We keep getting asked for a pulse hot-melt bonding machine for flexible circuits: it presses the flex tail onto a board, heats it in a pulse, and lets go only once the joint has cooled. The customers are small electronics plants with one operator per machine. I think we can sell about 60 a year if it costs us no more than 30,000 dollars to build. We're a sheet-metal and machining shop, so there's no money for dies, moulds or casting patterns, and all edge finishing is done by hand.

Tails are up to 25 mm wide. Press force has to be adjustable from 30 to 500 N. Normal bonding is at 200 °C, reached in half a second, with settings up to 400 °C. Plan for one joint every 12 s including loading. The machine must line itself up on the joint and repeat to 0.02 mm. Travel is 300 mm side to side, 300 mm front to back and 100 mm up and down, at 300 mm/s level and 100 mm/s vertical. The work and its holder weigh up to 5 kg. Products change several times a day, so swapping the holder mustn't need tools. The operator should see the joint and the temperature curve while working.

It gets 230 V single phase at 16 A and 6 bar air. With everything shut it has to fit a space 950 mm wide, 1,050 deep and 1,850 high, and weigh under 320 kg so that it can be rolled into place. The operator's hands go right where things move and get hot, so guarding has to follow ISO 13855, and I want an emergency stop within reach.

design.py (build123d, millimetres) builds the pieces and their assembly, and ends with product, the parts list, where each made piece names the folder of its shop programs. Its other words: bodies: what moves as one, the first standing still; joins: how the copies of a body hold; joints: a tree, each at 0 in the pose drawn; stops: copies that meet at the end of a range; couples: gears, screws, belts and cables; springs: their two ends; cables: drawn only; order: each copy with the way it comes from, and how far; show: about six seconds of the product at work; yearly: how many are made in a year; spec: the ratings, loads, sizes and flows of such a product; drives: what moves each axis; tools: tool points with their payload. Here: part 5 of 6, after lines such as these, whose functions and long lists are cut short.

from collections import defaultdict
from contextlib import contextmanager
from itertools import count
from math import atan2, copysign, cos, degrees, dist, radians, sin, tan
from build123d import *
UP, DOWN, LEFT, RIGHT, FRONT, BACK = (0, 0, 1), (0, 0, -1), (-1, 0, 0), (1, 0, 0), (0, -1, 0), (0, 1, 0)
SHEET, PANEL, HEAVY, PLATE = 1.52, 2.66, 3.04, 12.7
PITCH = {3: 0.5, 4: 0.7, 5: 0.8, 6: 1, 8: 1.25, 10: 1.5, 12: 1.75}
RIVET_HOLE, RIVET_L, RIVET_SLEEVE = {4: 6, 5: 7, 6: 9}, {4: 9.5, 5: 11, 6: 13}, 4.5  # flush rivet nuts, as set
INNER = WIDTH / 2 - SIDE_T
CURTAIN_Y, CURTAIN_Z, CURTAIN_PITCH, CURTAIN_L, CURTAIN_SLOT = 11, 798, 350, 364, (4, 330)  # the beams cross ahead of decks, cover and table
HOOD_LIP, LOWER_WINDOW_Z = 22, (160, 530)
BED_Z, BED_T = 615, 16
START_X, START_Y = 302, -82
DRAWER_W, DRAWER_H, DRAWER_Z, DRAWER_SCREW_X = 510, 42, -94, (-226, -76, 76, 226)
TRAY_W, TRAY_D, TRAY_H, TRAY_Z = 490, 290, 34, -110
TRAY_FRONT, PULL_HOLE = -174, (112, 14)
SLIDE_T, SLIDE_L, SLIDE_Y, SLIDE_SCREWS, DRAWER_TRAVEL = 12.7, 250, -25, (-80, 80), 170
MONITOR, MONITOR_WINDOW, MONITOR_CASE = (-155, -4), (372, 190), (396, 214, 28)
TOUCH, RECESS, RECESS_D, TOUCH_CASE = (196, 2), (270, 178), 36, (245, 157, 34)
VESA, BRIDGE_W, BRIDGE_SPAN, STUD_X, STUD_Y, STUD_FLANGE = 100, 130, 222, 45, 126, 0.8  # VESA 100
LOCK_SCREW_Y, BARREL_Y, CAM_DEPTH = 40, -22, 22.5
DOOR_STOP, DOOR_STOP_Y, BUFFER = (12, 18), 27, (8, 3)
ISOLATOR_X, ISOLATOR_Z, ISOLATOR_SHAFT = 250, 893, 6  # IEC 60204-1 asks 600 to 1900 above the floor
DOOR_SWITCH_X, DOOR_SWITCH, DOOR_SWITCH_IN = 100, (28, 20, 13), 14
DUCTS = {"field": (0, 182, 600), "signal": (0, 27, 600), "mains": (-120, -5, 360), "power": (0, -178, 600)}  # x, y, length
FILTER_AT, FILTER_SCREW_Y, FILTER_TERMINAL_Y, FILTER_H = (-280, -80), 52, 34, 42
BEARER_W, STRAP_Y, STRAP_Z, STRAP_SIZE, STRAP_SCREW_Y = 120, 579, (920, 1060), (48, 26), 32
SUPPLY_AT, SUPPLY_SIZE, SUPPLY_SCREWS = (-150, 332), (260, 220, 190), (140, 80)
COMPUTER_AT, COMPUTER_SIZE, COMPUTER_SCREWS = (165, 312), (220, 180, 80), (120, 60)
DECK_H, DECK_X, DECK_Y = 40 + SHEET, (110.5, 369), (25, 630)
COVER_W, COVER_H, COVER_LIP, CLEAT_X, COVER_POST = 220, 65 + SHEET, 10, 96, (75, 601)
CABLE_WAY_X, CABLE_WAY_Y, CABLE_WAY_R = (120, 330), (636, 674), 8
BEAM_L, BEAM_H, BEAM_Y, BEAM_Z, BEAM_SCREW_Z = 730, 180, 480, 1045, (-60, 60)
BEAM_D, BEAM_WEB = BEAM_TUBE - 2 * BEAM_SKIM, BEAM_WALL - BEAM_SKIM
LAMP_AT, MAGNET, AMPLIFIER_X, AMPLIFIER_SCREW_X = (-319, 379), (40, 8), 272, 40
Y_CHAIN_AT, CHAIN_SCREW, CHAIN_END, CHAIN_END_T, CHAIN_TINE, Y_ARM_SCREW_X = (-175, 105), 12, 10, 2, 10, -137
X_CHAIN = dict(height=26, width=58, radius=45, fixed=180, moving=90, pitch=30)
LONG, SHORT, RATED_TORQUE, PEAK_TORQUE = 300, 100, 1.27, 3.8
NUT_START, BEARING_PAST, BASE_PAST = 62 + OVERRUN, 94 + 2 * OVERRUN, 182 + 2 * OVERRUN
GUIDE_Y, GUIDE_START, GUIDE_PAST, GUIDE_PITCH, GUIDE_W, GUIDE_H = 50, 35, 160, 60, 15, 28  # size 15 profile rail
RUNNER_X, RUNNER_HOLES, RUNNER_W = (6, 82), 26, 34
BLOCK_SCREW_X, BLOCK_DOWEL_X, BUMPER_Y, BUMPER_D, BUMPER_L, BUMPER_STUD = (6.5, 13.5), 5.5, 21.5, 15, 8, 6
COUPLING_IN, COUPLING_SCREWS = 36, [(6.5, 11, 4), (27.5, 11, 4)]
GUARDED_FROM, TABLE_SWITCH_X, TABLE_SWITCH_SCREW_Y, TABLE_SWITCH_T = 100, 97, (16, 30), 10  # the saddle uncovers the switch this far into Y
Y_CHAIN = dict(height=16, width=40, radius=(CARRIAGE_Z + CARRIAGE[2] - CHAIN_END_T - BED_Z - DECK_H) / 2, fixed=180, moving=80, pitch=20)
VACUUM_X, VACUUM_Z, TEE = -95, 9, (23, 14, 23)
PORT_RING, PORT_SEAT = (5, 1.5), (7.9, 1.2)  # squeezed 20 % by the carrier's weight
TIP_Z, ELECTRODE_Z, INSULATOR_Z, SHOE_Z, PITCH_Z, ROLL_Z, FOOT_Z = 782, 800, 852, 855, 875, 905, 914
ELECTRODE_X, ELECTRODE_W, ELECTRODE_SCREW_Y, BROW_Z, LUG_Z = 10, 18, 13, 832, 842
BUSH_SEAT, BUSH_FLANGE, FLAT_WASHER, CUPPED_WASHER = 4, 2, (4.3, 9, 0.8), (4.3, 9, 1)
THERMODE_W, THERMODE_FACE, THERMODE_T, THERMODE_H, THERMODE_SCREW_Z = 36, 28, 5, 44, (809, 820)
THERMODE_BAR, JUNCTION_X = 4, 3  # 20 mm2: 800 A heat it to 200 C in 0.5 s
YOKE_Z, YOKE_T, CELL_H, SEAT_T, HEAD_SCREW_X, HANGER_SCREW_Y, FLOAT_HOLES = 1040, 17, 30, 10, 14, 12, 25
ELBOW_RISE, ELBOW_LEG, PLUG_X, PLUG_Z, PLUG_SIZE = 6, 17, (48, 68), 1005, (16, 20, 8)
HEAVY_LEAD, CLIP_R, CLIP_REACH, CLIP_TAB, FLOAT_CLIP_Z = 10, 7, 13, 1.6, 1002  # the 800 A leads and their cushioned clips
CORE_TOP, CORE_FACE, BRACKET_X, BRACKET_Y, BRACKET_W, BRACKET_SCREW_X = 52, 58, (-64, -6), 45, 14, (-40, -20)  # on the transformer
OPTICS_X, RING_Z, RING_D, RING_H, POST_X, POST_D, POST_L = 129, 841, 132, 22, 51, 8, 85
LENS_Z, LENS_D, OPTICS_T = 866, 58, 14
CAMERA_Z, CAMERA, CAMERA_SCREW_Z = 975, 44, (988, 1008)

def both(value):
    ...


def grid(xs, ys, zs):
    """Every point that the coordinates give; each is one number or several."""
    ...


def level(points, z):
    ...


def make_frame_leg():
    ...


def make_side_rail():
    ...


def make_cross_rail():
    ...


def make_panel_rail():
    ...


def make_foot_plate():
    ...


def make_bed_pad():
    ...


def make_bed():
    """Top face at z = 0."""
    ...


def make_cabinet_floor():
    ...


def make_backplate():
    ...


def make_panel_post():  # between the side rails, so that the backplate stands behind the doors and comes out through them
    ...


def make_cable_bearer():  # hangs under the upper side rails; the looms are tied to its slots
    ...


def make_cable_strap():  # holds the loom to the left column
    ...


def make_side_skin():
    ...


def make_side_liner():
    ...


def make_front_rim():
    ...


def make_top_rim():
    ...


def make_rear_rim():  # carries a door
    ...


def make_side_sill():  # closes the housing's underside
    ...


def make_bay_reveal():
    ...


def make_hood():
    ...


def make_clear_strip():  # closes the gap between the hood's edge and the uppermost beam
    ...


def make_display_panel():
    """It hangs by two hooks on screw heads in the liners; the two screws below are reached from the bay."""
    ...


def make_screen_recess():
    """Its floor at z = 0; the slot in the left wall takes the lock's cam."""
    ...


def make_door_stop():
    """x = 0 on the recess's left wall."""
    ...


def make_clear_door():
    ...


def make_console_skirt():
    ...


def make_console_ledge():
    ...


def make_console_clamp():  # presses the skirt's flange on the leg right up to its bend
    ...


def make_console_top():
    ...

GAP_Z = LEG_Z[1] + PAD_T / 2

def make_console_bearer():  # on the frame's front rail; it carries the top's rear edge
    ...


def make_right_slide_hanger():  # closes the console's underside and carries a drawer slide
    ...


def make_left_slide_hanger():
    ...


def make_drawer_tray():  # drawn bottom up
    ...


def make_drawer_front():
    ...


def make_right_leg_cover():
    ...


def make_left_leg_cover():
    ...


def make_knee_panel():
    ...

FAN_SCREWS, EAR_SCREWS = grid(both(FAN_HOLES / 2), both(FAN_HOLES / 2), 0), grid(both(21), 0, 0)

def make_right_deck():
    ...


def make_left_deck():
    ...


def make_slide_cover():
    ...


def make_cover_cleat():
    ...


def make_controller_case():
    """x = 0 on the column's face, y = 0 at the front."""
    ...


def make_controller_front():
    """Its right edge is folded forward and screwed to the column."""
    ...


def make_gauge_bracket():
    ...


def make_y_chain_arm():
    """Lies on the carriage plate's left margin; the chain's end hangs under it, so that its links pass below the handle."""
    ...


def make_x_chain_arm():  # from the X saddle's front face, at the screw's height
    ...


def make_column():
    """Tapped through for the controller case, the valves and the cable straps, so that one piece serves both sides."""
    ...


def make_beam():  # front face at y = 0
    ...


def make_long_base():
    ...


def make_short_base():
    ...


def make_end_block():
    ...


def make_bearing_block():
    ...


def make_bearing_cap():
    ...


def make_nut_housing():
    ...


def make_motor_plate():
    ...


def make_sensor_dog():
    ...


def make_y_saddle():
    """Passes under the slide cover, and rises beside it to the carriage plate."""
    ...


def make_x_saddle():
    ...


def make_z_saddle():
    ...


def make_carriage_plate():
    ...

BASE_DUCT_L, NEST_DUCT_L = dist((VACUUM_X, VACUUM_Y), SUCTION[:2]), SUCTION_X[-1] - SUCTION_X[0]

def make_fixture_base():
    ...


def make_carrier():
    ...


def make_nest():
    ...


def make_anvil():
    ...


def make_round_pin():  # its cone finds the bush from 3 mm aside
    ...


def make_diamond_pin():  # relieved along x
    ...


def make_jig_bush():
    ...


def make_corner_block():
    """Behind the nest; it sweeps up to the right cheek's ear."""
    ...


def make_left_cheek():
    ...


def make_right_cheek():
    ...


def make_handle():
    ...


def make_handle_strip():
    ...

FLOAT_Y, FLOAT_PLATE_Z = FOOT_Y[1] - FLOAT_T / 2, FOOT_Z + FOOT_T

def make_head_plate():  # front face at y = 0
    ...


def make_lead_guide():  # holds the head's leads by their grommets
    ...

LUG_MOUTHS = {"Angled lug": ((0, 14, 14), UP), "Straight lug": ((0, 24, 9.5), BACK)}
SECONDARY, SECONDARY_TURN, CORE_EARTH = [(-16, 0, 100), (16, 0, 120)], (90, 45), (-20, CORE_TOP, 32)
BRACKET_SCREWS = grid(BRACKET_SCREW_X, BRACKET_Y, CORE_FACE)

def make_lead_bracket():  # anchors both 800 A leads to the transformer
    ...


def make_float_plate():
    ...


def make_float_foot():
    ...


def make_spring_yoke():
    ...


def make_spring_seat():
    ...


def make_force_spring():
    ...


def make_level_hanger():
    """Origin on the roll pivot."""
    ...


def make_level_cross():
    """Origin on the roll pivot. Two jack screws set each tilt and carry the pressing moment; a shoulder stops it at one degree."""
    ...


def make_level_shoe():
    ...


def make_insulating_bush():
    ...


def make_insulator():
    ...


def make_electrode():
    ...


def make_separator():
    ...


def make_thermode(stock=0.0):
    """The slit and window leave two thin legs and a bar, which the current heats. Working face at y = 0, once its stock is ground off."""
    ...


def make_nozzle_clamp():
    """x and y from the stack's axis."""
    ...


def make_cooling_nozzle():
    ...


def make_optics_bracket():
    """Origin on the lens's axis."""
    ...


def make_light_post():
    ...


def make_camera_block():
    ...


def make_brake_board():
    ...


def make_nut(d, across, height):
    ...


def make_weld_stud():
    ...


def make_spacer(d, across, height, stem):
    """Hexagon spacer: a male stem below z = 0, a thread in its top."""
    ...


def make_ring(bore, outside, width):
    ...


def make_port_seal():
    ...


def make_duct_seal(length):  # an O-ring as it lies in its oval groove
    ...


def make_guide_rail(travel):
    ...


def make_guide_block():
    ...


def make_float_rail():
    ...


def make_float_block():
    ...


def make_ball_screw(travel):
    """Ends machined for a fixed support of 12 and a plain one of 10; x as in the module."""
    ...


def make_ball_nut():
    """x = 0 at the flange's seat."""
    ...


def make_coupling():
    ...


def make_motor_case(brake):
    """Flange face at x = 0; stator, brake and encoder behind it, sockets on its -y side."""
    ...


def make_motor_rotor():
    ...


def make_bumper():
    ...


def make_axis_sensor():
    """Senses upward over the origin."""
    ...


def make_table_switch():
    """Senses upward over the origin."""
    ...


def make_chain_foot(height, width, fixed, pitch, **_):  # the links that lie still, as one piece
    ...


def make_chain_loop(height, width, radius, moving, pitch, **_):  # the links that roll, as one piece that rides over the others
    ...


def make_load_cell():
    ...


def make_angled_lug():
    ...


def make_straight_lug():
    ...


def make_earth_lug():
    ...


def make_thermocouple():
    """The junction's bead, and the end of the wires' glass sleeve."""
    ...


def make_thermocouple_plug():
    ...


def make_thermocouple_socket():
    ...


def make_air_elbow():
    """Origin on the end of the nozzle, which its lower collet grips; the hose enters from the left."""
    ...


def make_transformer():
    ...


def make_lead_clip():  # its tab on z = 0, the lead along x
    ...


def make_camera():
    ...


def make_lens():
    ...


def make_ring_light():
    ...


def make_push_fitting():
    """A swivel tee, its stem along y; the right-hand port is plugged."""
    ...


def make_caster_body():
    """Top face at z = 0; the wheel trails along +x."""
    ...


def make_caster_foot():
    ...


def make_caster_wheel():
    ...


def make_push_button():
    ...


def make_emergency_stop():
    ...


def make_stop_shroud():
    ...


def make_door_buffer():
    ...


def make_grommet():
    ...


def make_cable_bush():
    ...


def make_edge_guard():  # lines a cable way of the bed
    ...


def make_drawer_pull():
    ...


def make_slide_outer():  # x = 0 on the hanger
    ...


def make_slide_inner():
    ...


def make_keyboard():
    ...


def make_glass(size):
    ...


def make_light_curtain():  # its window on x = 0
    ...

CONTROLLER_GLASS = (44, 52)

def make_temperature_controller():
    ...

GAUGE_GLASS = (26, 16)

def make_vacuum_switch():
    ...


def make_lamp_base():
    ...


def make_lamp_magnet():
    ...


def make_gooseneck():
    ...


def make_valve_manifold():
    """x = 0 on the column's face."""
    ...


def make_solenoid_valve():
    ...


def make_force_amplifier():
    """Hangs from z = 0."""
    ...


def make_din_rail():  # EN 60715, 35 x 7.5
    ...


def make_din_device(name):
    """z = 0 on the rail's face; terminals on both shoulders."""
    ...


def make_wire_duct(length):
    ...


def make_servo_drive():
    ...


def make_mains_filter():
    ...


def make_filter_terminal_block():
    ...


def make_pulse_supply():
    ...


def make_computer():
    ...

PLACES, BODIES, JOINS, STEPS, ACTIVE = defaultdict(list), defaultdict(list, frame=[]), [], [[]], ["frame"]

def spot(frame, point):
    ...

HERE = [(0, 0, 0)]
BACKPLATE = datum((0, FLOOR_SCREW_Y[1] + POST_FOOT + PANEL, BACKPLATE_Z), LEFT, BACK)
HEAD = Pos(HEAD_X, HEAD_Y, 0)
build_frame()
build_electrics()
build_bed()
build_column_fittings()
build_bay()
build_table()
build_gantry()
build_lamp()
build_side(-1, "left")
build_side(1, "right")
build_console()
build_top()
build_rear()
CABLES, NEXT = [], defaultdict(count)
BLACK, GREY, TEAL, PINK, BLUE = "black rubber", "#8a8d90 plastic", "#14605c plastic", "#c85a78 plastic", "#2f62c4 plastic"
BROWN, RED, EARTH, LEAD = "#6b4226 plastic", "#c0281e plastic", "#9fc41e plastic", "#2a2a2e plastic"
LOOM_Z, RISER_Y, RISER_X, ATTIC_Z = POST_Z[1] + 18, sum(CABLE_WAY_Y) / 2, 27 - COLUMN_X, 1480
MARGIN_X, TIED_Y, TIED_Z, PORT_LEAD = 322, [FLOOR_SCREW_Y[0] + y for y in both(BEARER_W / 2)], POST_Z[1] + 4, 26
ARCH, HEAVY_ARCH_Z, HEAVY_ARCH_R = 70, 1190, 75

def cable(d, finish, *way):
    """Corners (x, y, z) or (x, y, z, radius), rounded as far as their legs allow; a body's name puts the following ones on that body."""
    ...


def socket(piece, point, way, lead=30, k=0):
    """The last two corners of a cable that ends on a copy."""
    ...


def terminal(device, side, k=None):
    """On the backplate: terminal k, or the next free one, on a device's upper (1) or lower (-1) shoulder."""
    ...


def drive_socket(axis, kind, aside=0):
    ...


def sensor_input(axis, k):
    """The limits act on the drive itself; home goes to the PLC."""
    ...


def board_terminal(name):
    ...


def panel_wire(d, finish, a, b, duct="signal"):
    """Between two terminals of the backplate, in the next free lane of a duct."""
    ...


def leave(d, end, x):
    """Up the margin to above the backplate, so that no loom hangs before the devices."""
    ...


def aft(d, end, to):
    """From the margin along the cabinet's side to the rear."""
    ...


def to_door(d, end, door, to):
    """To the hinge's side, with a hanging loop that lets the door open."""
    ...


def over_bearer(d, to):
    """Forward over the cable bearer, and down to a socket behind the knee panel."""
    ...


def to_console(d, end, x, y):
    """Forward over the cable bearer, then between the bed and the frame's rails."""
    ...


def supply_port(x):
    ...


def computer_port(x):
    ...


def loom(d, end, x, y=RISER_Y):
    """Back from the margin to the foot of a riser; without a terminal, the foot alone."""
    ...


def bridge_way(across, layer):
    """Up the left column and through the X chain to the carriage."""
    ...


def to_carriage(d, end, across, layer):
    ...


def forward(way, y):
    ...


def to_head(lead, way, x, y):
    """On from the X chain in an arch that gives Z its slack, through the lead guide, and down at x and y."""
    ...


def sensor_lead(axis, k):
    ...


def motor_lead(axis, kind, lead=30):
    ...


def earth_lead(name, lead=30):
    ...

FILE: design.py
def wire_mains():
    y, inlet = RISER_Y - 9, socket("Mains inlet", (-6.5, -4, -24), DOWN)[1]
    line = spot(BACKPLATE, (FILTER_AT[0] - 10, FILTER_AT[1] - FILTER_TERMINAL_Y, FILTER_H + 10))
    for end, x, depth in ((inlet, CABLE_WAY_X[1] - 8, 14), (line, CABLE_WAY_X[1] - 18, 36)):
        to = socket("Isolator", (27, 0, -depth), RIGHT, x - ISOLATOR_X - 27)
        cable(9, BLACK, end, (end[0], y, end[2]), *grid(x, y, (end[2] + 200, BED_Z + 60)), (x, to[0][1], BED_Z + 160), *to)
    for pole, (finish, s) in enumerate(((BROWN, -1), (BLUE, 1))):
        load = (FILTER_AT[0] + s * 10, FILTER_AT[1] + FILTER_TERMINAL_Y, FILTER_H + 10)
        panel_wire(3.5, finish, load, terminal("Main breaker", 1, 2 * pole), "mains")
        for device in ("Control breaker", "Contactor"):
            panel_wire(3.5, finish, terminal("Main breaker", -1, 2 * pole), terminal(device, -1, 2 * pole), "power")
        panel_wire(3, finish, terminal("Control breaker", 1, 2 * pole), terminal("DC supply", -1), "mains")
        panel_wire(3.5, finish, terminal("Contactor", 1, 2 * pole), terminal("Mains terminals", 1, 2 * pole), "mains")
        panel_wire(3.5, finish, terminal("Mains terminals", -1, 2 * pole), terminal("Heater contactor", -1, 2 * pole), "power")
    for k, axis in enumerate("XYZ", 4):
        panel_wire(7, GREY, terminal("Mains terminals", -1, k), drive_socket(axis, "mains"), "power")
    for d, end, x in ((7, terminal("Heater contactor", 1, 0), 60), (4, terminal("Output module", -1), 0)):
        cable(d, GREY, *leave(d, end, SUPPLY_AT[0]), *over_bearer(d, supply_port(x)))


def wire_earths():
    for end in (terminal("DC supply", -1), terminal("Mains terminals", 1, 4), (FILTER_AT[0], FILTER_AT[1] + FILTER_TERMINAL_Y, FILTER_H + 10)):
        panel_wire(3.5, EARTH, terminal("Earth terminals", 1), end, "mains")
    for to in (socket("Mains inlet", (10, 4, -24), DOWN, 75), earth_lead("service panel", 80), earth_lead("frame")):
        cable(3.5, EARTH, *aft(3.5, terminal("Earth terminals", -1), to))
    for door in ("left door", "right door"):
        cable(3.5, EARTH, *to_door(3.5, terminal("Earth terminals", -1), door, earth_lead(door)))
    cable(3.5, EARTH, *leave(3.5, terminal("Earth terminals", -1), SUPPLY_AT[0]), *over_bearer(3.5, supply_port(80)))
    to = earth_lead("bed")[1]
    cable(3.5, EARTH, *loom(3.5, terminal("Earth terminals", 1), *to[:2]), to)
    to = earth_lead("console")[1]
    cable(3.5, EARTH, *to_console(3.5, terminal("Earth terminals", 1), *to[:2]), to)
    for name in ("left housing", "right housing"):
        to = earth_lead(name, 55)
        cable(3.5, EARTH, *loom(3.5, terminal("Earth terminals", 1), *to[0][:2]), *to)
    start, to = earth_lead("hood")[1], earth_lead("hood link")
    cable(3.5, EARTH, start, (start[0], to[0][1], start[2]), *to)
    to = earth_lead("transformer", 60)
    cable(3.5, EARTH, *forward(to_carriage(3.5, terminal("Earth terminals", 1), 0, -8), to[0][1]), *to)


def wire_controls():
    for finish in (RED, BLUE):
        panel_wire(3, finish, terminal("DC supply", 1), terminal("Fuse terminals", 1), "field")
    for device in ("Safety relay", "Two hand relay", "Light controller", "Network switch"):
        panel_wire(4, GREY, terminal("Fuse terminals", -1), terminal(device, -1))
    panel_wire(4, GREY, terminal("Fuse terminals", -1), terminal("PLC", -1, 12))
    panel_wire(3, GREY, drive_socket("Z", "control"), board_terminal("signal"))
    panel_wire(3, RED, terminal("Safety relay", -1), terminal("Contactor", 1, 5))
    for a, b in (("Safety relay", "Curtain relay"), ("Safety relay", "Output module"), ("Two hand relay", "Input module")):
        panel_wire(3, GREY, terminal(a, -1), terminal(b, -1))
    for device in ("Two hand relay", "PLC"):
        panel_wire(3, GREY, terminal("Curtain relay", 1), terminal(device, 1), "field")
    panel_wire(4, TEAL, terminal("Network switch", -1), terminal("PLC", -1))
    for axis in "XYZ":
        panel_wire(4, BLACK, terminal("PLC", -1), drive_socket(axis, "control"))
        panel_wire(3, RED, terminal("Curtain relay", -1), drive_socket(axis, "torque off"))
    for end in (board_terminal("supply"), terminal("Heater contactor", 1, 1)):
        panel_wire(3, RED, terminal("Curtain relay", -1), end)
    for finish, end, x in ((GREY, terminal("Fuse terminals", 1), -80), (TEAL, terminal("Network switch", -1), -40)):
        cable(4, finish, *leave(4, end, COMPUTER_AT[0]), *over_bearer(4, computer_port(x)))
    for k, door in enumerate(("left door", "right door")):
        cable(3, BLACK, *to_door(3, terminal("Fuse terminals", -1), door, socket("Fan", (58, 30, -25), DOWN, 20, k)))


def wire_console():
    for x, device in ((START_X, "Two hand relay"), (-START_X, "Two hand relay"), (0, "Safety relay")):
        cable(4, GREY, *to_console(4, terminal(device, 1), x, START_Y + 10))
    for k, s in enumerate(both(1)):
        x, y, z = socket("Light curtain", (13, 0, -s * CURTAIN_L / 2), DOWN, k=k)[1]
        way, low = forward(leave(4, terminal("Curtain relay", 1), x), TIED_Y[1] + 40), LOWER_WINDOW_Z[1] - 35
        cable(4, BLACK, *way, (*way[-1][:2], low), *grid(x, (TIED_Y[0], y), low), (x, y, z))
    port, back = computer_port(40), TRAY_FRONT + TRAY_D + 16
    x, z = port[0][0], BED_Z + DRAWER_Z
    cable(3, BLACK, *port[::-1], (x, port[0][1], GAP_Z), (x, back, GAP_Z), (x, back, z), "drawer", (0, back, z),
          (0, back - 50, z), (120, back - 50, z), (120, 20, z), *socket("Keyboard", (0, 62, 14), BACK))


def wire_bridge():
    for kind, d, finish, across, layer in (("motor", 7, BLACK, 12, 4), ("encoder", 6, TEAL, 12, -4), ("brake", 4, PINK, -4, 4)):
        end = board_terminal(kind) if kind == "brake" else drive_socket("Z", kind)
        way, to = to_carriage(d, end, across, layer), motor_lead("Z", kind)[1]
        cable(d, finish, *forward(way, to[1]), (way[-1][0], *to[1:]), to)
    top = socket("Transformer", (-42, CORE_TOP, 32), BACK)[1]
    cable(7, BLACK, *over_bearer(7, supply_port(-80))[::-1], *forward(to_carriage(7, None, 4, 4), top[1]), top)
    top = socket("Camera", (0, 0, 46), UP)[1]
    cable(4.5, TEAL, *to_head("camera", to_carriage(4.5, terminal("Network switch", 1), 4, -4), *top[:2]), top)
    curl = [spot(PLACES["Ring light"][0], p) for p in ((55, 22, 32), (88, 22, 22), (88, 0, 11), (RING_D / 2 - 0.5, 0, 11))]
    cable(3, BLACK, *to_head("light", to_carriage(3, terminal("Light controller", 1), -4, -4), *curl[0][:2]), *curl)
    for k in range(3):
        lead = sensor_lead("Z", k)
        way = forward(to_carriage(3, sensor_input("Z", k), -10, 4 * k - 4), lead[0][1])
        cable(3, PINK, *way, (*way[-1][:2], 1190), (*lead[0][:2], 1190), *lead)
        lead, way = sensor_lead("X", k), to_carriage(3, sensor_input("X", k), -15, 4 * k - 4)[:-6]
        cable(3, BLACK, *forward(way, lead[0][1]), (*lead[0][:2], way[-1][2]), lead[1])
    to = socket("Air elbow", (2 - ELBOW_LEG, 0, ELBOW_RISE), LEFT, 17)
    cable(4, TEAL, *socket("Solenoid valve", (0, 15, 46), UP, 20)[::-1], *to_head("air", bridge_way(-20, 0), *to[0][:2]), "thermode", *to)

def wire_head():
    to_cell = [spot(HEAD, p) for p in grid((70, 12.5), 0, YOKE_Z - CELL_H / 2)]
    regulator, limiter = (socket("Thermocouple socket", (0, PLUG_SIZE[1], PLUG_SIZE[2] / 2), BACK, 15, k) for k in (0, 1))
    for lead, d, layer, start, down in (("load cell", 3, 3, socket("Force amplifier", (-15, 26, -40), BACK), to_cell),
                                        ("limiter", 2, -3, socket("Temperature controller", (-10, 30, -65), DOWN, 38), limiter)):
        way = bridge_way(20, layer)[3:]
        behind_beam = grid((start[0][0], way[0][0]), start[0][1], way[0][2])
        cable(d, BLACK, *start[::-1], *behind_beam, *to_head(lead, way, *down[0][:2]), *down)
    cable(2, BLACK, *over_bearer(2, supply_port(-40))[::-1], *to_head("regulator", to_carriage(2, None, 6, -8), *regulator[0][:2]), *regulator)
    to = socket("Axis sensor", (18, 6, 3.5), BACK, 12, -1)
    cable(3, PINK, *to_head("float switch", to_carriage(3, drive_socket("Z", "limits"), -6, -8), *to[0][:2]), *to)
    for k, x in enumerate(both(JUNCTION_X)):
        to_tip = [(53 + x, -12, FLOAT_PLATE_Z + 12 - k), (x - 4, -34, FLOAT_PLATE_Z + 6 - 2 * k), (k * 2 - 14, -28, 885), (k * 2 + 3, -27, 850),
                  (k * 2 - 4, -24, BROW_Z - 4), (x, -13, TIP_Z + 16), *grid(x, (-13, -THERMODE_T / 2 - 4), TIP_Z + THERMODE_BAR / 2)]
        start = socket("Thermocouple plug", (0, -PLUG_SIZE[1], PLUG_SIZE[2] / 2), FRONT, 35, k)
        cable(1.5, BLACK, "ram", *start[::-1], "thermode", *[spot(HEAD, p) for p in to_tip])


def wire_heavy_leads():
    """Each is clipped to the float and to the transformer; only the arch between the clips rolls as Z moves."""
    clips = [spot(place, (0, CLIP_REACH, CLIP_R)) for place in PLACES["Lead clip"]]
    lugs = socket("Angled lug", *LUG_MOUTHS["Angled lug"], 31), socket("Straight lug", *LUG_MOUTHS["Straight lug"], 35, 2)
    for k, (lug, moving, fixed, turn) in enumerate(zip(lugs, clips[2:], clips[1::-1], SECONDARY_TURN)):
        mouth = socket("Straight lug", *LUG_MOUTHS["Straight lug"], k=k)[1]
        post = socket("Straight lug", *LUG_MOUTHS["Straight lug"], (mouth[0] - fixed[0]) / sin(radians(turn)), k)
        cable(HEAVY_LEAD, LEAD, "thermode", *lug[::-1], "float", (*lug[0][:2], FLOAT_PLATE_Z + 4), (*moving[:2], FLOAT_CLIP_Z - 24), moving,
              "ram", *[(*clip[:2], HEAVY_ARCH_Z, HEAVY_ARCH_R) for clip in (moving, fixed)], "carriage", (*post[0], 3 * HEAVY_LEAD), post[1])


def wire_bay():
    deck_z = BED_Z + DECK_H + 3
    for k in range(3):
        (_, y, z), end = sensor_lead("Y", k)
        x, drop = -98 - 4 * k, -140 - 5 * k
        cable(3, BLACK, *loom(3, sensor_input("Y", k), drop), (drop, RISER_Y, z), (x, RISER_Y, z), (x, y, z), end)
    for d, finish, kind, lead, drop, rear in ((7, GREY, "motor", 60, 165, RISER_Y - 8), (6, TEAL, "encoder", 38, 180, RISER_Y + 10)):
        to = motor_lead("Y", kind, lead)
        cable(d, finish, *loom(d, drive_socket("Y", kind), drop, rear), *grid((drop, to[0][0]), rear, BED_Z + 15), *to)
    to, drop, z = socket("Table switch", (0, TABLE_SWITCH_SCREW_Y[1] + 8, TABLE_SWITCH_T / 2), BACK), 148, BED_Z + 4
    cable(4, BLACK, *loom(4, terminal("Curtain relay", 1), drop), (drop, RISER_Y, z), *grid(TABLE_SWITCH_X, (RISER_Y, to[0][1] + 40), z), *to)
    leads = [("Output module", socket("Solenoid valve", (0, 28, 20), BACK, 25, k)) for k in (0, 1)]
    leads += [("Light controller", socket("Lamp base", (30, 35, 3), BACK)), ("Input module", socket("Vacuum switch", (-8, -8, -26), DOWN, 20)),
              ("Input module", socket("Valve manifold", (24, 28, 0), BACK, 20))]
    for drop, (device, to) in zip(count(-224, 4), leads):
        cable(3, BLACK, *loom(3, terminal(device, 1), drop, RISER_Y - 12), *grid(drop - 62, (RISER_Y - 12, to[0][1] + 30), deck_z), *to)
    cable(8, BLUE, *socket("Air regulator", (15, 0, 34), RIGHT)[::-1], *socket("Air bulkhead", (0, 0, 8), UP, 26))
    inlet, port = socket("Air bulkhead", (0, 0, -20), DOWN, 54), socket("Valve manifold", (42, 28, 0), BACK, 35)
    cable(8, TEAL, *inlet[::-1], (-280, inlet[0][1], port[0][2]), *port)
    port = socket("Valve manifold", (50, -15, 8), (1, 0, 0.25), 75)
    cable(4, TEAL, *port[::-1], *socket("Vacuum switch", (6, 0, -26), DOWN, 40))
    (x, y), z, r = Y_CHAIN_AT, BED_Z + DECK_H + Y_CHAIN["height"] / 2, Y_CHAIN["radius"]
    port, tee = socket("Valve manifold", (50, 10, 8), (1, 0, 0.25), 50), socket("Push fitting", (-TEE[0], *TEE[1:]), LEFT)[1]
    cable(6, TEAL, *port[::-1], (x, port[0][1], z + 20), (x, 460, z),
          "table", (x, y - r, z, r), (x, y - r, z + 2 * r, r), (x, tee[1] - 50, z + 2 * r), (x, *tee[1:]), tee)


def wire_right_riser():
    def riser(d, end, z):
        lane = next(NEXT["right way"])
        x, y = CABLE_WAY_X[1] - 27 - 2.5 * lane, RISER_Y + 8 * (lane % 3 - 1)
        return [*loom(d, end, x, y), (x, y, z)]

    def to_display(d, end, to):
        way = forward(riser(d, end, ATTIC_Z), to[0][1])
        return [*way, (*way[-1][:2], to[0][2]), *to] if abs(to[0][0] - way[-1][0]) > 10 * d else [*way, *to]

    for d, finish, kind, aside in ((6, TEAL, "encoder", -6), (7, BLACK, "motor", 11)):
        to = motor_lead("X", kind, 60)
        way = forward(riser(d, drive_socket("X", kind), to[0][2]), STRAP_Y + 20)
        cable(d, finish, *way, *grid(to[0][0] + aside, (BEAM_Y + BEAM_D + 15, BEAM_Y + 15), to[0][2]), *to)
    for to in (socket("Force amplifier", (15, 26, -70), BACK), socket("Temperature controller", (10, -30, -65), DOWN)):
        cable(4, GREY, *riser(4, terminal("Input module", 1), to[0][2]), *to)
    to = socket("Temperature controller", (10, 0, -65), DOWN)
    cable(4, GREY, *riser(4, terminal("Curtain relay", 1), to[0][2]), *to)
    for k in (0, 1):
        to = socket("Door switch", (0, -DOOR_SWITCH[1] / 2, DOOR_SWITCH[2] / 2), FRONT, 30 - 10 * k, k)
        cable(4, BLACK, *riser(4, terminal("Safety relay", 1), to[0][2]), *to)
    for d, finish, end, (_, to) in ((4, GREY, terminal("Output module", 1), socket("Beacon base", (0, 0, -14), DOWN)),
                                    (3.5, EARTH, terminal("Earth terminals", 1), earth_lead("roof"))):
        cable(d, finish, *riser(d, end, ATTIC_Z), (*to[:2], ATTIC_Z), to)
    for piece, k, device in (("Stop button", 0, "PLC"), ("Guarded button", 0, "PLC"), ("Guarded button", 1, "PLC"), ("Guarded button", 2, "Safety relay")):
        to = socket(piece, (0, 0, -34), DOWN, 14 + 4 * k, k)
        way = forward(riser(3, terminal(device, 1), ATTIC_Z), 400)
        cable(3, GREY, *way, (INNER - 25, to[0][1], ATTIC_Z), (INNER - 25, *to[0][1:]), *to)
    for d, finish, device, y in ((4.5, TEAL, "Network switch", 40), (4, GREY, "Fuse terminals", 15)):
        cable(d, finish, *to_display(d, terminal(device, 1), socket("Touchscreen", (110, y, -TOUCH_CASE[2]), DOWN)))
    cable(3.5, EARTH, *to_display(3.5, terminal("Earth terminals", 1), earth_lead("display")))
    cable(4, GREY, *to_display(4, terminal("Fuse terminals", 1), socket("Monitor", (170, 90, -MONITOR_CASE[2]), DOWN, 45)))
    cable(6, BLACK, *over_bearer(6, computer_port(95))[::-1], *to_display(6, None, socket("Monitor", (140, 75, -MONITOR_CASE[2]), DOWN, 45)))


def wire_profile_link():
    """Takes the temperature profile to the pulse supply, and the measured curve back."""
    cable(4, TEAL, *leave(4, terminal("Network switch", -1), SUPPLY_AT[0]), *over_bearer(4, supply_port(30)))


for wire_group in (wire_mains, wire_earths, wire_controls, wire_console, wire_bridge, wire_head, wire_heavy_leads, wire_bay, wire_right_riser,
                   wire_profile_link):
    wire_group()

# ---------------------------------------------------------------- parts list

PAINT, DECK_PAINT, CREAM = "#d7d6d8 paint", "#e3e2dd paint", "#ebe7d9 plastic"


def made(material, finish, *names):
    return {name: {"folder": name.lower().replace(" ", "_"), "material": material, "finish": finish} for name in names}


def thread(d, points, way, length, male=False, pitch=None):
    return [{"male": male, "d": d, "pitch": pitch or PITCH[d], "from": list(p), "to": list(Vector(p) + Vector(way) * length)} for p in points]


def bought(what, finish, grams, threads=None, material=None):
    return {"bought": what, "finish": finish, "grams": grams, **({"threads": threads} if threads else {}), **({"material": material} if material else {})}


PIECES = {
    **made("mild steel S235", PAINT, "Frame leg", "Side rail", "Cross rail", "Panel rail", "Foot plate", "Bed pad"),
    **made("mild steel S235", "nickel steel", "Bed", "Level hanger", "Level cross", "Level shoe"),
    **made("galvanised steel DX51D", "zinc steel", "Cabinet floor", "Panel post", "Backplate", "Cable bearer", "Cable strap",
           "Monitor bridge", "Touchscreen bridge"),
    **made("steel DC01", PAINT, "Side skin", "Side liner", "Front rim", "Top rim", "Rear rim", "Side sill", "Bay reveal", "Hood", "Roof", "Display panel",
           "Screen recess", "Door stop", "Console skirt", "Console ledge", "Console bearer", "Console top", "Left slide hanger", "Right slide hanger",
           "Drawer tray", "Drawer front", "Left leg cover", "Right leg cover", "Knee panel", "Rear door", "Door stile", "Rear tie", "Service panel"),
    **made("steel DC01", DECK_PAINT, "Left deck", "Right deck", "Slide cover", "Controller case", "Controller front", "Gauge bracket"),
    **made("steel DC01", "zinc steel", "Lock cam", "Bearing cap", "Console clamp", "Y chain arm", "X chain arm", "Lead guide", "Lead bracket"),
    **made("aluminium 6061-T6", "aluminium", "Column", "Beam", "Long base", "Short base", "End block", "Bearing block", "Nut housing",
           "Motor plate", "X saddle", "Y saddle", "Z saddle", "Cover cleat", "Carriage plate", "Fixture base", "Carrier", "Handle strip",
           "Head plate", "Float plate", "Float foot", "Spring yoke", "Nozzle clamp", "Optics bracket", "Camera block"),
    **made("free-cutting steel 11SMnPb30", "nickel steel", "Sensor dog", "Spring seat", "Light post"),
    **made("stainless steel 304", "stainless steel", "Handle", "Cooling nozzle"),
    **made("acetal (POM)", CREAM, "Nest", "Left cheek", "Right cheek", "Corner block"),
    **made("phenolic laminate", "#8a7a3c plastic", "Insulator", "Separator", "Insulating bush"),
    **made("copper", "brass", "Electrode"),
    **made("titanium grade 2", "stainless steel", "Thermode"),
    **made("spring steel", "blackened steel", "Force spring"),
    **made("acrylic", "clear", "Clear door"),
    **made("PC", "clear", "Clear strip"),
    **made("FR4", "green plastic", "Brake board"),
}

STANDARDS = {"Cap screw": "ISO4762", "Button screw": "ISO7380", "Sunk screw": "ISO10642", "Set screw": "ISO4026", "Threaded rod": "ROD",
             "Nut M": "ISO4032 M", "Nylon nut": "ISO10511", "Washer": "ISO7089", "Clinch nut": "CLINCH", "Clinch stud": "STUD", "Dowel": "ISO2338"}
PIECES |= {name: {"bought": name.replace(kind, standard)} for name in PLACES for kind, standard in STANDARDS.items() if name.startswith(kind)}
PIECES |= {name: {**PIECES[name], "finish": "stainless steel"} for name in PLACES if name.startswith(("Button screw", "Sunk screw"))}

for size, travel, lead, motor, what, grams in (("Long", LONG, 10, "Servo", "", 900), ("Short", SHORT, 5, "Brake servo", " and 24 V spring brake", 1400)):
    guide = f"linear guide HGH15CA, {travel + GUIDE_PAST} long, two sealed blocks"
    spindle = f"ground ball screw 16 x {lead}, C5, {travel} stroke, with flange nut and wipers"
    servo = f"AC servo motor 230 V 400 W 1.27 N m, 60 flange, with 23-bit encoder{what}"
    PIECES |= {
        f"{size} guide rail": bought(guide, "steel", round(1.45 * (travel + GUIDE_PAST))),
        f"{size} guide block": bought(guide, "steel", 180, thread(4, grid(both(RUNNER_HOLES / 2), both(RUNNER_HOLES / 2), GUIDE_H), DOWN, 6)),
        f"{size} ball screw": bought(spindle, "steel", round(1.4 * (travel + 130)), thread(12, [(travel + BEARING_PAST + 28, 0, 0)], RIGHT, 12, True, 1)),
        f"{size} ball nut": bought(spindle, "steel", 230),
        f"{motor} motor": bought(servo, "black paint", grams),
        f"{motor} rotor": bought(servo, "steel", 300),
    }

BUTTON_THREAD = thread(22, HERE, DOWN, 18, True, 1)
CASTER = "levelling caster 90 high, M12 stem"
HINGE, LOCK = "surface hinge 60 x 30, zinc", "flush cam lock with key and detent"
SLIDE, GUARDED, BEACON = "ball-bearing drawer slide 35 x 250", "push button 22 mm 24 V with flip guard", "LED beacon 24 V 2 W"
MONITOR_UNIT, TOUCH_UNIT, LAMP = "open-frame monitor 24 V 15 W", "touchscreen HMI 24 V 8 W", "LED gooseneck lamp 24 V 3 W on a magnetic base"
CONTROLLER = "temperature controller 48 x 96, 24 V, isolated type K input, limit contact"
GAUGE = "digital vacuum switch 24 V with panel adapter"
VALVE_UNIT = "valve island 24 V: throttled cooling air valve, vacuum valve, ejector and pressure sensor"
THRUST = "angular contact ball bearing 7001, 12 x 28 x 8, sealed, matched for preload"
PIECES |= {
    **{f"Rivet nut M{d}": {"set": True, **bought(f"knurled rivet nut M{d}, flush head", "zinc steel", grams,
                                                 thread(d, [(0, 0, -RIVET_SLEEVE)], DOWN, RIVET_L[d] - RIVET_SLEEVE))}
       for d, grams in ((4, 1.2), (5, 1.7), (6, 3.5))},
    "Port seal": {"bought": f"ORING {PORT_RING[0]}x{PORT_RING[1]}", "material": "silicone"},  # 40 Shore A
    "Base seal": bought("O-ring 105 x 2", "black rubber", 1.3, material="rubber NBR"),
    "Nest seal": bought("O-ring 28 x 2", "black rubber", 0.4, material="rubber NBR"),
    "Anvil": bought("quartz glass block 36 x 12 x 37, ground", "#f2f2ee plastic", 34, material="glass"),
    "Round pin": bought("hardened locating pin 8 g6 on an m6 shank, relieved, with a tapered nose", "steel", 8),
    "Diamond pin": bought("hardened diamond locating pin 8 g6 on an m6 shank, relieved, with a tapered nose", "steel", 8),
    "Diamond dowel": bought("hardened diamond locating pin 6 x 16, m6 shank, head 5.98", "steel", 3),
    "Jig bush": bought("hardened jig bush DIN 179, 8 x 12 x 10", "steel", 5),
    "Weld stud": bought("wide-flange weld stud M4 x 10", "steel", 1, thread(4, [(0, 0, 1)], UP, 9, True), "mild steel S235"),
    "Idle inner ring": {"bought": "BEARING 6000"},
    "Idle outer ring": {"bought": "BEARING 6000"},
    "Thrust inner ring": bought(THRUST, "steel", 8),
    "Thrust outer ring": bought(THRUST, "steel", 14),
    "Bearing spacer": bought("ground bearing spacer 12 x 16 x 7", "steel", 5),
    "Lock nut": bought("self-locking bearing nut M12x1", "blackened steel", 12, thread(12, HERE, UP, 8, pitch=1)),
    "Panel nut": bought("panel nut M22x1", "nickel steel", 5, thread(22, HERE, UP, 3, pitch=1)),
    "Conical washer": bought("conical spring washer DIN 6796 6.4", "blackened steel", 1.4),
    "Cupped washer": bought("conical spring washer DIN 6796 4.3", "blackened steel", 0.4),
    "Lead clip": bought("rubber-lined P-clip DIN 3016, 10 x 12", "black rubber", 5),
    "Edge guard": bought("self-adhesive edge protection strip 17 x 5.5, 480 long", "black rubber", 18, material="rubber EPDM"),
    "Toothed washer": bought("toothed lock washer DIN 6798 A 4.3", "zinc steel", 0.15),
    "Grommet": bought("slit rubber grommet for a 14 hole", "black rubber", 0.8, material="rubber EPDM"),
    "Cable bush": bought("one-sided rubber grommet for a 14 hole", "black rubber", 0.7, material="rubber EPDM"),
    "Deck spacer": bought("hexagon spacer M4 x 40, male and female", "zinc steel", 17,
                          thread(4, HERE, DOWN, 8, True) + thread(4, [(0, 0, DECK_H - SHEET)], DOWN, 9)),
    "Cover spacer": bought("hexagon spacer M4 x 65, male and female", "zinc steel", 28,
                           thread(4, HERE, DOWN, 8, True) + thread(4, [(0, 0, COVER_H - SHEET)], DOWN, 9)),
    "Board spacer": bought("hexagon spacer M3 x 10, male and female", "brass", 2, thread(3, HERE, DOWN, 5, True) + thread(3, [(0, 0, 10)], DOWN, 7)),
    "Coupling": bought("clamping disc coupling 32 x 34, bores 10 and 14, 6 N m", "aluminium", 65,
                       thread(3, level([p[:2] for p in COUPLING_SCREWS], -0.5), DOWN, 9)),
    "Bumper": bought("rubber stop 15 x 8 on an M4 stud", "black rubber", 4, thread(4, HERE, DOWN, BUMPER_STUD, True)),
    "Table switch": bought("inductive safety switch 24 V, two channels, off while covered", "#e6c814 plastic", 40),
    "Axis sensor": bought("inductive proximity sensor GX-F12, 24 V", "#e08a1e plastic", 15),
    **{f"Y chain {part}": bought("drag chain 16 x 40, R18, with end brackets", "black plastic", 40, material="PA6") for part in ("foot", "loop")},
    **{f"X chain {part}": bought("drag chain 26 x 58, R45, with end brackets", "black plastic", 90, material="PA6") for part in ("foot", "loop")},
    "Float rail": bought("miniature linear guide MGN15H, 100 long", "steel", 106),
    "Float block": bought("miniature linear guide MGN15H, 100 long", "steel", 92, thread(3, grid(both(FLOAT_HOLES / 2), both(FLOAT_HOLES / 2), 16), DOWN, 4.5)),
    "Load cell": bought("in-line load cell 1 kN, M5", "stainless steel", 80, thread(5, HERE, DOWN, 9, True) + thread(5, [(0, 0, CELL_H)], DOWN, 10)),
    "Angled lug": bought("right-angle cable lug 35 mm2, M6", "nickel steel", 20, material="copper"),
    "Straight lug": bought("cable lug 35 mm2, M6", "nickel steel", 18, material="copper"),
    "Earth lug": bought("ring terminal 2.5 mm2, M4", "nickel steel", 1.5, material="copper"),
    "Door buffer": {"bought": f"FOOT {BUFFER[0]}x{BUFFER[1]}", "finish": "#c4c4c6 plastic"},
    "Lamp magnet": {"bought": f"MAGNET {MAGNET[0]}x{MAGNET[1]}"},
    "Thermocouple": bought("thermocouple type K, bare 0.2 mm wires for spot welding", "stainless steel", 0.03),
    **{f"Thermocouple {part}": bought("miniature plug and socket, type K", "#e6c814 plastic", 4, material="PA6") for part in ("plug", "socket")},
    "Transformer": bought("pulse transformer 230 V to 2.5 V, 2 kVA at 10 % duty, with thermal cut-out; screen and secondary bonded to its case", "dark grey paint", 5200,
                          thread(6, SECONDARY, DOWN, 14) + thread(4, BRACKET_SCREWS, DOWN, 10) + thread(4, [CORE_EARTH], FRONT, 10)),
    "Air elbow": bought("push-in elbow union for 4 mm tube", "black plastic", 4, material="PBT-GF30"),
    "Camera": bought("GigE camera 5 MP 3 W, C-mount", "black paint", 130,
                     thread(25.4, HERE, UP, 6, pitch=0.794) + thread(4, grid(0, CAMERA / 2, [z - CAMERA_Z for z in CAMERA_SCREW_Z]), FRONT, 6)),
    "Lens": bought("telecentric lens, C-mount", "black paint", 380, thread(25.4, [(0, 0, CAMERA_Z - LENS_Z)], UP, 4, True, 0.794)),
    "Ring light band": bought("LED ring light 132 mm 24 V 10 W", "#1d2630 paint", 45),
    "Ring light": bought("LED ring light 132 mm 24 V 10 W", "aluminium", 260, thread(4, grid(both(POST_X), 0, RING_H), DOWN, 9.5)),
    "Push fitting": bought("push-in swivel tee M5 for 6 mm tube", "#e0607a plastic", 12, thread(5, HERE, FRONT, 5, True)),
    "Caster body": bought(CASTER, "#9a9a9c paint", 600, thread(12, HERE, UP, 12, True)),
    "Caster foot": bought(CASTER, "black plastic", 120),
    "Caster wheel": bought(CASTER, "black plastic", 80),
    "Fixed leaf": bought(HINGE, "chrome", 30),
    "Door leaf": bought(HINGE, "chrome", 26),
    "Lock body": bought(LOCK, "chrome", 130, thread(4, grid(0, both(LOCK_SCREW_Y), 0), UP, 6)),
    "Lock barrel": bought(LOCK, "chrome", 30, thread(5, [(0, 0, -CAM_DEPTH - 2.8)], UP, 10)),
    "Slide outer": bought(SLIDE, "zinc steel", 130, thread(4, grid(0, SLIDE_SCREWS, 0), LEFT, 5)),
    "Slide inner": bought(SLIDE, "zinc steel", 90, thread(4, grid(-SLIDE_T, SLIDE_SCREWS, 0), RIGHT, 6)),
    "Drawer pull": bought("snap-in flush pull with push flap, 138 x 27", "#77797d plastic", 30, material="ABS"),
    "Hole plug": bought("snap-in hole plug 12", "#c4c4c6 plastic", 1, material="PA6"),
    "Keyboard": bought("compact USB keyboard", "black plastic", 450),
    "Guarded button": bought(GUARDED, "stainless steel", 30, BUTTON_THREAD),
    "Button guard": bought(GUARDED, "#8b8d96 plastic", 5),
    "Guard lid": bought(GUARDED, "clear", 3),
    "Stop button": bought("push button 22 mm 24 V, lit red", "#e8788c plastic", 30, BUTTON_THREAD),
    "Start button": bought("push button 22 mm 24 V, lit green", "#35d69a plastic", 30, BUTTON_THREAD),
    "Emergency stop": bought("emergency stop button 22 mm, two NC contacts", "#c01848 plastic", 55, BUTTON_THREAD),
    "Stop shroud": bought("shroud for a 22 mm mushroom head", "#e6bc14 plastic", 30),
    "Beacon base": bought(BEACON, "black plastic", 80, thread(22, HERE, DOWN, 14, True, 1)),
    "Beacon lens": bought(BEACON, "#0cf2b0 plastic", 25),
    "Monitor": bought(MONITOR_UNIT, "black plastic", 1900, thread(4, grid(both(VESA / 2), both(VESA / 2), -MONITOR_CASE[2]), UP, 8)),
    "Monitor glass": bought(MONITOR_UNIT, "#e4e4fa plastic", 300),
    "Touchscreen": bought(TOUCH_UNIT, "black plastic", 850, thread(4, grid(both(VESA / 2), both(VESA / 2), -TOUCH_CASE[2]), UP, 8)),
    "Touchscreen glass": bought(TOUCH_UNIT, "#c4e0fc plastic", 80),
    "Temperature controller": bought(CONTROLLER, "#c3c8d8 plastic", 190, material="PC"),
    "Controller glass": bought(CONTROLLER, "#252b3a plastic", 10),
    "Vacuum switch": bought(GAUGE, "white plastic", 45, material="PC"),
    "Vacuum switch glass": bought(GAUGE, "#8f9888 plastic", 2),
    "Light curtain": bought("safety light curtain 24 V, 330 high, for 14 mm fingers, 10 ms, one of a pair", "#30343a paint", 330,
                            thread(4, grid(0, 0, both(CURTAIN_PITCH / 2)), RIGHT, 8)),
    "Lamp base": bought(LAMP, "#14161e paint", 900),
    "Gooseneck": bought(LAMP, "chrome", 260),
    "Valve manifold": bought(VALVE_UNIT, "aluminium", 190),
    "Solenoid valve": bought(VALVE_UNIT, "black plastic", 70),
    "Force amplifier": bought("load cell amplifier 24 V", "#d0d4d2 paint", 260),
    "DIN rail": bought("DIN rail 35 x 7.5 x 300", "zinc steel", 100),
    **{f"Wire duct {length}": bought(f"slotted wire duct 30 x 50 x {length}", "#8fa0a8 plastic", round(0.32 * length), material="PVC") for *_, length in DUCTS.values()},
    "Servo drive": bought("servo drive 230 V 400 W, 2.8 A, 8.5 A peak, with safe torque off and dynamic braking", "#30343a plastic", 900),
    "Mains filter": bought("mains filter 230 V 16 A", "nickel steel", 320),
    "Filter terminal block": bought("mains filter 230 V 16 A", "#9aa0a4 plastic", 8, material="PA6"),
    "DC supply": bought("DIN rail power supply 230 V to 24 V 10 A", "aluminium", 900, material="PC"),
    "Safety relay": bought("safety relay 24 V, two channels", "#e6c814 plastic", 200, material="PC"),
    "Curtain relay": bought("configurable safety relay 24 V, 12 inputs, four safe outputs of 2 A, 15 ms", "#e6c814 plastic", 230, material="PC"),
    "Two hand relay": bought("two-hand control relay 24 V, 0.5 s", "#e6c814 plastic", 200, material="PC"),
    "Light controller": bought("LED light controller 24 V, two channels", "black plastic", 250, material="PC"),
    "Network switch": bought("Ethernet switch 24 V, five ports, PoE", "#3c4a66 plastic", 220, material="PC"),
    "PLC": bought("PLC 24 V with three pulse axes", "#56636e plastic", 520, material="PC"),
    "Input module": bought("PLC input module 24 V, 16 digital and 2 analogue", "#56636e plastic", 190, material="PC"),
    "Output module": bought("PLC output module 24 V, 16 x 0.5 A", "#56636e plastic", 190, material="PC"),
    "Main breaker": bought("circuit breaker 230 V C16 with 30 mA residual-current trip, two poles", "white plastic", 230, material="PC"),
    "Control breaker": bought("circuit breaker 230 V C6, two poles", "white plastic", 230, material="PC"),
    "Contactor": bought("contactor 230 V 18 A, coil 24 V", "#4a4e54 plastic", 380, material="PC"),
    "Heater contactor": bought("contactor 230 V 12 A with mirror contact, coil 24 V", "#4a4e54 plastic", 200, material="PC"),
    "Mains terminals": bought("three-level terminal blocks 2.5 mm2 for line, neutral and earth, bridged", "#9aa0a4 plastic", 110, material="PA6"),
    "Earth terminals": bought("earth terminal blocks 4 mm2, twelve, bonded to their rail", EARTH, 180, material="PA6"),
    "Fuse terminals": bought("24 V distribution terminals with a 4 A fuse in each outlet", "#4a4e54 plastic", 170, material="PA6"),
    "Pulse supply": bought("pulse heat supply 230 V 2 kVA with thermal cut-out, Ethernet port, and a 1 ms regulator on an isolated type K input",
                           "#c9ccc8 paint", 7000),  # an estimate for case, heat sink, switching stage and boards; its transformer is a piece of its own
    "Computer": bought("fanless industrial computer 24 V 45 W", "#30343a paint", 2800),
    "Fan": bought("fan 120 x 25, 24 V 3 W", "black plastic", 160),
    "Mains inlet": bought("mains inlet IEC 60320 C20, 230 V 16 A", "black plastic", 25),
    "Isolator": bought("mains isolator switch 230 V 25 A, two poles, with terminal covers", "black plastic", 130, thread(4, EAR_SCREWS, DOWN, 10)),
    "Isolator knob": bought("padlockable door-coupling handle for the isolator", "#c0281e plastic", 40),
    "Blanking plate": bought("blanking plate 48 x 48", "#c4c4c6 plastic", 7),
    "Door switch": bought("coded safety switch 24 V, two channels", "#e6c814 plastic", 20),
    "Door magnet": bought("coded counterpart for the door's safety switch", "#e6c814 plastic", 20),
    "Air regulator": bought("air filter regulator with gauge, 8 mm ports", "#c9ccc8 paint", 260),
    "Air bulkhead": bought("bulkhead union for 8 mm tube", "nickel steel", 50, thread(22, HERE, DOWN, 20, True, 1)),
}


def placed(name, piece):
    return [place * piece for place in PLACES[name]]


if __name__ == "__main__":
    assembly = Compound(children=[
        *placed("Frame leg", make_frame_leg()),  # Frame leg
        *placed("Side rail", make_side_rail()),  # Side rail
        *placed("Foot plate", make_foot_plate()),  # Foot plate
        *placed("Bed pad", make_bed_pad()),  # Bed pad
        *placed("Cross rail", make_cross_rail()),  # Cross rail
        *placed("Panel rail", make_panel_rail()),  # Panel rail
        *placed("Weld stud", make_weld_stud()),  # Weld stud
        *placed("Earth lug", make_earth_lug()),  # Earth lug
        *placed("Toothed washer", make_ring(4.3, 8, 0.6)),  # Toothed washer
        *placed("Caster body", make_caster_body()),  # Caster body
        *placed("Caster foot", make_caster_foot()),  # Caster foot
        *placed("Caster wheel", make_caster_wheel()),  # Caster wheel
        *placed("Cabinet floor", make_cabinet_floor()),  # Cabinet floor
        *placed("Panel post", make_panel_post()),  # Panel post
        *placed("Backplate", make_backplate()),  # Backplate
        *placed("DIN rail", make_din_rail()),  # DIN rail
        *placed("Wire duct 600", make_wire_duct(600)),  # Wire duct 600
        *placed("Wire duct 360", make_wire_duct(360)),  # Wire duct 360
        *placed("Servo drive", make_servo_drive()),  # Servo drive
        *placed("Mains filter", make_mains_filter()),  # Mains filter
        *placed("Filter terminal block", make_filter_terminal_block()),  # Filter terminal block
        *placed("Board spacer", make_spacer(3, 5.5, 10, 5)),  # Board spacer
        *placed("Brake board", make_brake_board()),  # Brake board
        *placed("DC supply", make_din_device("DC supply")),  # DC supply
        *placed("Fuse terminals", make_din_device("Fuse terminals")),  # Fuse terminals
        *placed("Safety relay", make_din_device("Safety relay")),  # Safety relay
        *placed("Curtain relay", make_din_device("Curtain relay")),  # Curtain relay
        *placed("Two hand relay", make_din_device("Two hand relay")),  # Two hand relay
        *placed("Network switch", make_din_device("Network switch")),  # Network switch
        *placed("PLC", make_din_device("PLC")),  # PLC
        *placed("Input module", make_din_device("Input module")),  # Input module
        *placed("Output module", make_din_device("Output module")),  # Output module
        *placed("Light controller", make_din_device("Light controller")),  # Light controller
        *placed("Main breaker", make_din_device("Main breaker")),  # Main breaker
        *placed("Control breaker", make_din_device("Control breaker")),  # Control breaker
        *placed("Contactor", make_din_device("Contactor")),  # Contactor
        *placed("Heater contactor", make_din_device("Heater contactor")),  # Heater contactor
        *placed("Mains terminals", make_din_device("Mains terminals")),  # Mains terminals
        *placed("Earth terminals", make_din_device("Earth terminals")),  # Earth terminals
        *placed("Pulse supply", make_pulse_supply()),  # Pulse supply
        *placed("Computer", make_computer()),  # Computer
        *placed("Cable bearer", make_cable_bearer()),  # Cable bearer
        *placed("Bed", make_bed()),  # Bed
        *placed("Column", make_column()),  # Column
        *placed("Controller case", make_controller_case()),  # Controller case
        *placed("Controller front", make_controller_front()),  # Controller front
        *placed("Temperature controller", make_temperature_controller()),  # Temperature controller
        *placed("Controller glass", make_glass(CONTROLLER_GLASS)),  # Controller glass
        *placed("Valve manifold", make_valve_manifold()),  # Valve manifold
        *placed("Solenoid valve", make_solenoid_valve()),  # Solenoid valve
        *placed("Cable strap", make_cable_strap()),  # Cable strap
        *placed("Edge guard", make_edge_guard()),  # Edge guard
        *placed("Deck spacer", make_spacer(4, 8, DECK_H - SHEET, 8)),  # Deck spacer
        *placed("Cover spacer", make_spacer(4, 8, COVER_H - SHEET, 8)),  # Cover spacer
        *placed("Cover cleat", make_cover_cleat()),  # Cover cleat
        *placed("Right deck", make_right_deck()),  # Right deck
        *placed("Left deck", make_left_deck()),  # Left deck
        *placed("Gauge bracket", make_gauge_bracket()),  # Gauge bracket
        *placed("Vacuum switch", make_vacuum_switch()),  # Vacuum switch
        *placed("Vacuum switch glass", make_glass(GAUGE_GLASS)),  # Vacuum switch glass
        *placed("Table switch", make_table_switch()),  # Table switch
        *placed("Long base", make_long_base()),  # Long base
        *placed("Long guide block", make_guide_block()),  # Long guide block
        *placed("Long guide rail", make_guide_rail(LONG)),  # Long guide rail
        *placed("Long ball screw", make_ball_screw(LONG)),  # Long ball screw
        *placed("Long ball nut", make_ball_nut()),  # Long ball nut
        *placed("Nut housing", make_nut_housing()),  # Nut housing
        *placed("Bearing block", make_bearing_block()),  # Bearing block
        *placed("Thrust inner ring", make_ring(12, 18, 8)),  # Thrust inner ring
        *placed("Thrust outer ring", make_ring(18.06, 28, 8)),  # Thrust outer ring
        *placed("Bearing cap", make_bearing_cap()),  # Bearing cap
        *placed("Bumper", make_bumper()),  # Bumper
        *placed("Bearing spacer", make_ring(12.05, 16, 7)),  # Bearing spacer
        *placed("Lock nut", make_nut(12, 19, 8)),  # Lock nut
        *placed("End block", make_end_block()),  # End block
        *placed("Idle inner ring", make_ring(10, 15.1, 8)),  # Idle inner ring
        *placed("Idle outer ring", make_ring(15.2, 26, 8)),  # Idle outer ring
        *placed("Coupling", make_coupling()),  # Coupling
        *placed("Motor plate", make_motor_plate()),  # Motor plate
        *placed("Servo motor", make_motor_case(False)),  # Servo motor
        *placed("Servo rotor", make_motor_rotor()),  # Servo rotor
        *placed("Axis sensor", make_axis_sensor()),  # Axis sensor
        *placed("Y saddle", make_y_saddle()),  # Y saddle
        *placed("Sensor dog", make_sensor_dog()),  # Sensor dog
        *placed("Slide cover", make_slide_cover()),  # Slide cover
        *placed("Carriage plate", make_carriage_plate()),  # Carriage plate
        *placed("Y chain arm", make_y_chain_arm()),  # Y chain arm
        *placed("Fixture base", make_fixture_base()),  # Fixture base
        *placed("Round pin", make_round_pin()),  # Round pin
        *placed("Diamond pin", make_diamond_pin()),  # Diamond pin
        *placed("Push fitting", make_push_fitting()),  # Push fitting
        *placed("Base seal", make_duct_seal(BASE_DUCT_L)),  # Base seal
        *placed("Port seal", make_port_seal()),  # Port seal
        *placed("Y chain foot", make_chain_foot(**Y_CHAIN)),  # Y chain foot
        *placed("Y chain loop", make_chain_loop(**Y_CHAIN)),  # Y chain loop
        *placed("Carrier", make_carrier()),  # Carrier
        *placed("Jig bush", make_jig_bush()),  # Jig bush
        *placed("Anvil", make_anvil()),  # Anvil
        *placed("Nest seal", make_duct_seal(NEST_DUCT_L)),  # Nest seal
        *placed("Nest", make_nest()),  # Nest
        *placed("Left cheek", make_left_cheek()),  # Left cheek
        *placed("Right cheek", make_right_cheek()),  # Right cheek

        *placed("Corner block", make_corner_block()),  # Corner block
        *placed("Handle strip", make_handle_strip()),  # Handle strip
        *placed("Handle", make_handle()),  # Handle
        *placed("Beam", make_beam()),  # Beam
        *placed("X saddle", make_x_saddle()),  # X saddle
        *placed("Short base", make_short_base()),  # Short base
        *placed("Short guide block", make_guide_block()),  # Short guide block
        *placed("Short guide rail", make_guide_rail(SHORT)),  # Short guide rail
        *placed("Short ball screw", make_ball_screw(SHORT)),  # Short ball screw
        *placed("Short ball nut", make_ball_nut()),  # Short ball nut
        *placed("Brake servo motor", make_motor_case(True)),  # Brake servo motor
        *placed("Brake servo rotor", make_motor_rotor()),  # Brake servo rotor
        *placed("Z saddle", make_z_saddle()),  # Z saddle
        *placed("Transformer", make_transformer()),  # Transformer
        *placed("Straight lug", make_straight_lug()),  # Straight lug
        *placed("Angled lug", make_angled_lug()),  # Angled lug
        *placed("Conical washer", make_ring(6.4, 14, 1.5)),  # Conical washer
        *placed("Cupped washer", make_ring(*CUPPED_WASHER)),  # Cupped washer
        *placed("X chain arm", make_x_chain_arm()),  # X chain arm
        *placed("X chain foot", make_chain_foot(**X_CHAIN)),  # X chain foot
        *placed("X chain loop", make_chain_loop(**X_CHAIN)),  # X chain loop
        *placed("Head plate", make_head_plate()),  # Head plate
        *placed("Float rail", make_float_rail()),  # Float rail
        *placed("Float block", make_float_block()),  # Float block
        *placed("Float foot", make_float_foot()),  # Float foot
        *placed("Float plate", make_float_plate()),  # Float plate
        *placed("Spring seat", make_spring_seat()),  # Spring seat
        *placed("Level hanger", make_level_hanger()),  # Level hanger
        *placed("Level cross", make_level_cross()),  # Level cross
        *placed("Level shoe", make_level_shoe()),  # Level shoe
        *placed("Insulating bush", make_insulating_bush()),  # Insulating bush
        *placed("Insulator", make_insulator()),  # Insulator
        *placed("Electrode", make_electrode()),  # Electrode
        *placed("Separator", make_separator()),  # Separator
        *placed("Thermode", make_thermode()),  # Thermode
        *placed("Thermocouple", make_thermocouple()),  # Thermocouple
        *placed("Nozzle clamp", make_nozzle_clamp()),  # Nozzle clamp
        *placed("Cooling nozzle", make_cooling_nozzle()),  # Cooling nozzle
        *placed("Air elbow", make_air_elbow()),  # Air elbow
        *placed("Force spring", make_force_spring()),  # Force spring
        *placed("Spring yoke", make_spring_yoke()),  # Spring yoke
        *placed("Load cell", make_load_cell()),  # Load cell
        *placed("Optics bracket", make_optics_bracket()),  # Optics bracket
        *placed("Ring light", make_ring_light()),  # Ring light
        *placed("Ring light band", make_ring(RING_D - 6, RING_D - 1, RING_H - 4)),  # Ring light band
        *placed("Light post", make_light_post()),  # Light post
        *placed("Thermocouple socket", make_thermocouple_socket()),  # Thermocouple socket
        *placed("Thermocouple plug", make_thermocouple_plug()),  # Thermocouple plug
        *placed("Camera block", make_camera_block()),  # Camera block
        *placed("Camera", make_camera()),  # Camera
        *placed("Lens", make_lens()),  # Lens
        *placed("Lead guide", make_lead_guide()),  # Lead guide
        *placed("Lead bracket", make_lead_bracket()),  # Lead bracket
        *placed("Lead clip", make_lead_clip()),  # Lead clip
        *placed("Grommet", make_grommet()),  # Grommet
        *placed("Force amplifier", make_force_amplifier()),  # Force amplifier
        *placed("Lamp base", make_lamp_base()),  # Lamp base
        *placed("Gooseneck", make_gooseneck()),  # Gooseneck
        *placed("Lamp magnet", make_lamp_magnet()),  # Lamp magnet
        *placed("Side liner", make_side_liner()),  # Side liner
        *placed("Front rim", make_front_rim()),  # Front rim
        *placed("Rear rim", make_rear_rim()),  # Rear rim
        *placed("Top rim", make_top_rim()),  # Top rim
        *placed("Bay reveal", make_bay_reveal()),  # Bay reveal
        *placed("Side sill", make_side_sill()),  # Side sill
        *placed("Side skin", make_side_skin()),  # Side skin
        *placed("Light curtain", make_light_curtain()),  # Light curtain
        *placed("Knee panel", make_knee_panel()),  # Knee panel
        *placed("Left leg cover", make_left_leg_cover()),  # Left leg cover
        *placed("Right leg cover", make_right_leg_cover()),  # Right leg cover
        *placed("Console skirt", make_console_skirt()),  # Console skirt
        *placed("Console ledge", make_console_ledge()),  # Console ledge
        *placed("Left slide hanger", make_left_slide_hanger()),  # Left slide hanger
        *placed("Right slide hanger", make_right_slide_hanger()),  # Right slide hanger
        *placed("Slide outer", make_slide_outer()),  # Slide outer
        *placed("Slide inner", make_slide_inner()),  # Slide inner
        *placed("Drawer tray", make_drawer_tray()),  # Drawer tray
        *placed("Drawer front", make_drawer_front()),  # Drawer front
        *placed("Drawer pull", make_drawer_pull()),  # Drawer pull
        *placed("Keyboard", make_keyboard()),  # Keyboard
        *placed("Console clamp", make_console_clamp()),  # Console clamp
        *placed("Console bearer", make_console_bearer()),  # Console bearer
        *placed("Cable bush", make_cable_bush()),  # Cable bush
        *placed("Console top", make_console_top()),  # Console top
        *placed("Start button", make_push_button()),  # Start button
        *placed("Stop shroud", make_stop_shroud()),  # Stop shroud
        *placed("Emergency stop", make_emergency_stop()),  # Emergency stop
        *placed("Panel nut", make_nut(22, 25, 3)),  # Panel nut
        *placed("Hood", make_hood()),  # Hood
        *placed("Clear strip", make_clear_strip()),  # Clear strip
        *placed("Display panel", make_display_panel()),  # Display panel
        *placed("Screen recess", make_screen_recess()),  # Screen recess
        *placed("Door stop", make_door_stop()),  # Door stop
        *placed("Door buffer", make_door_buffer()),  # Door buffer
        *placed("Clear door", make_clear_door()),  # Clear door
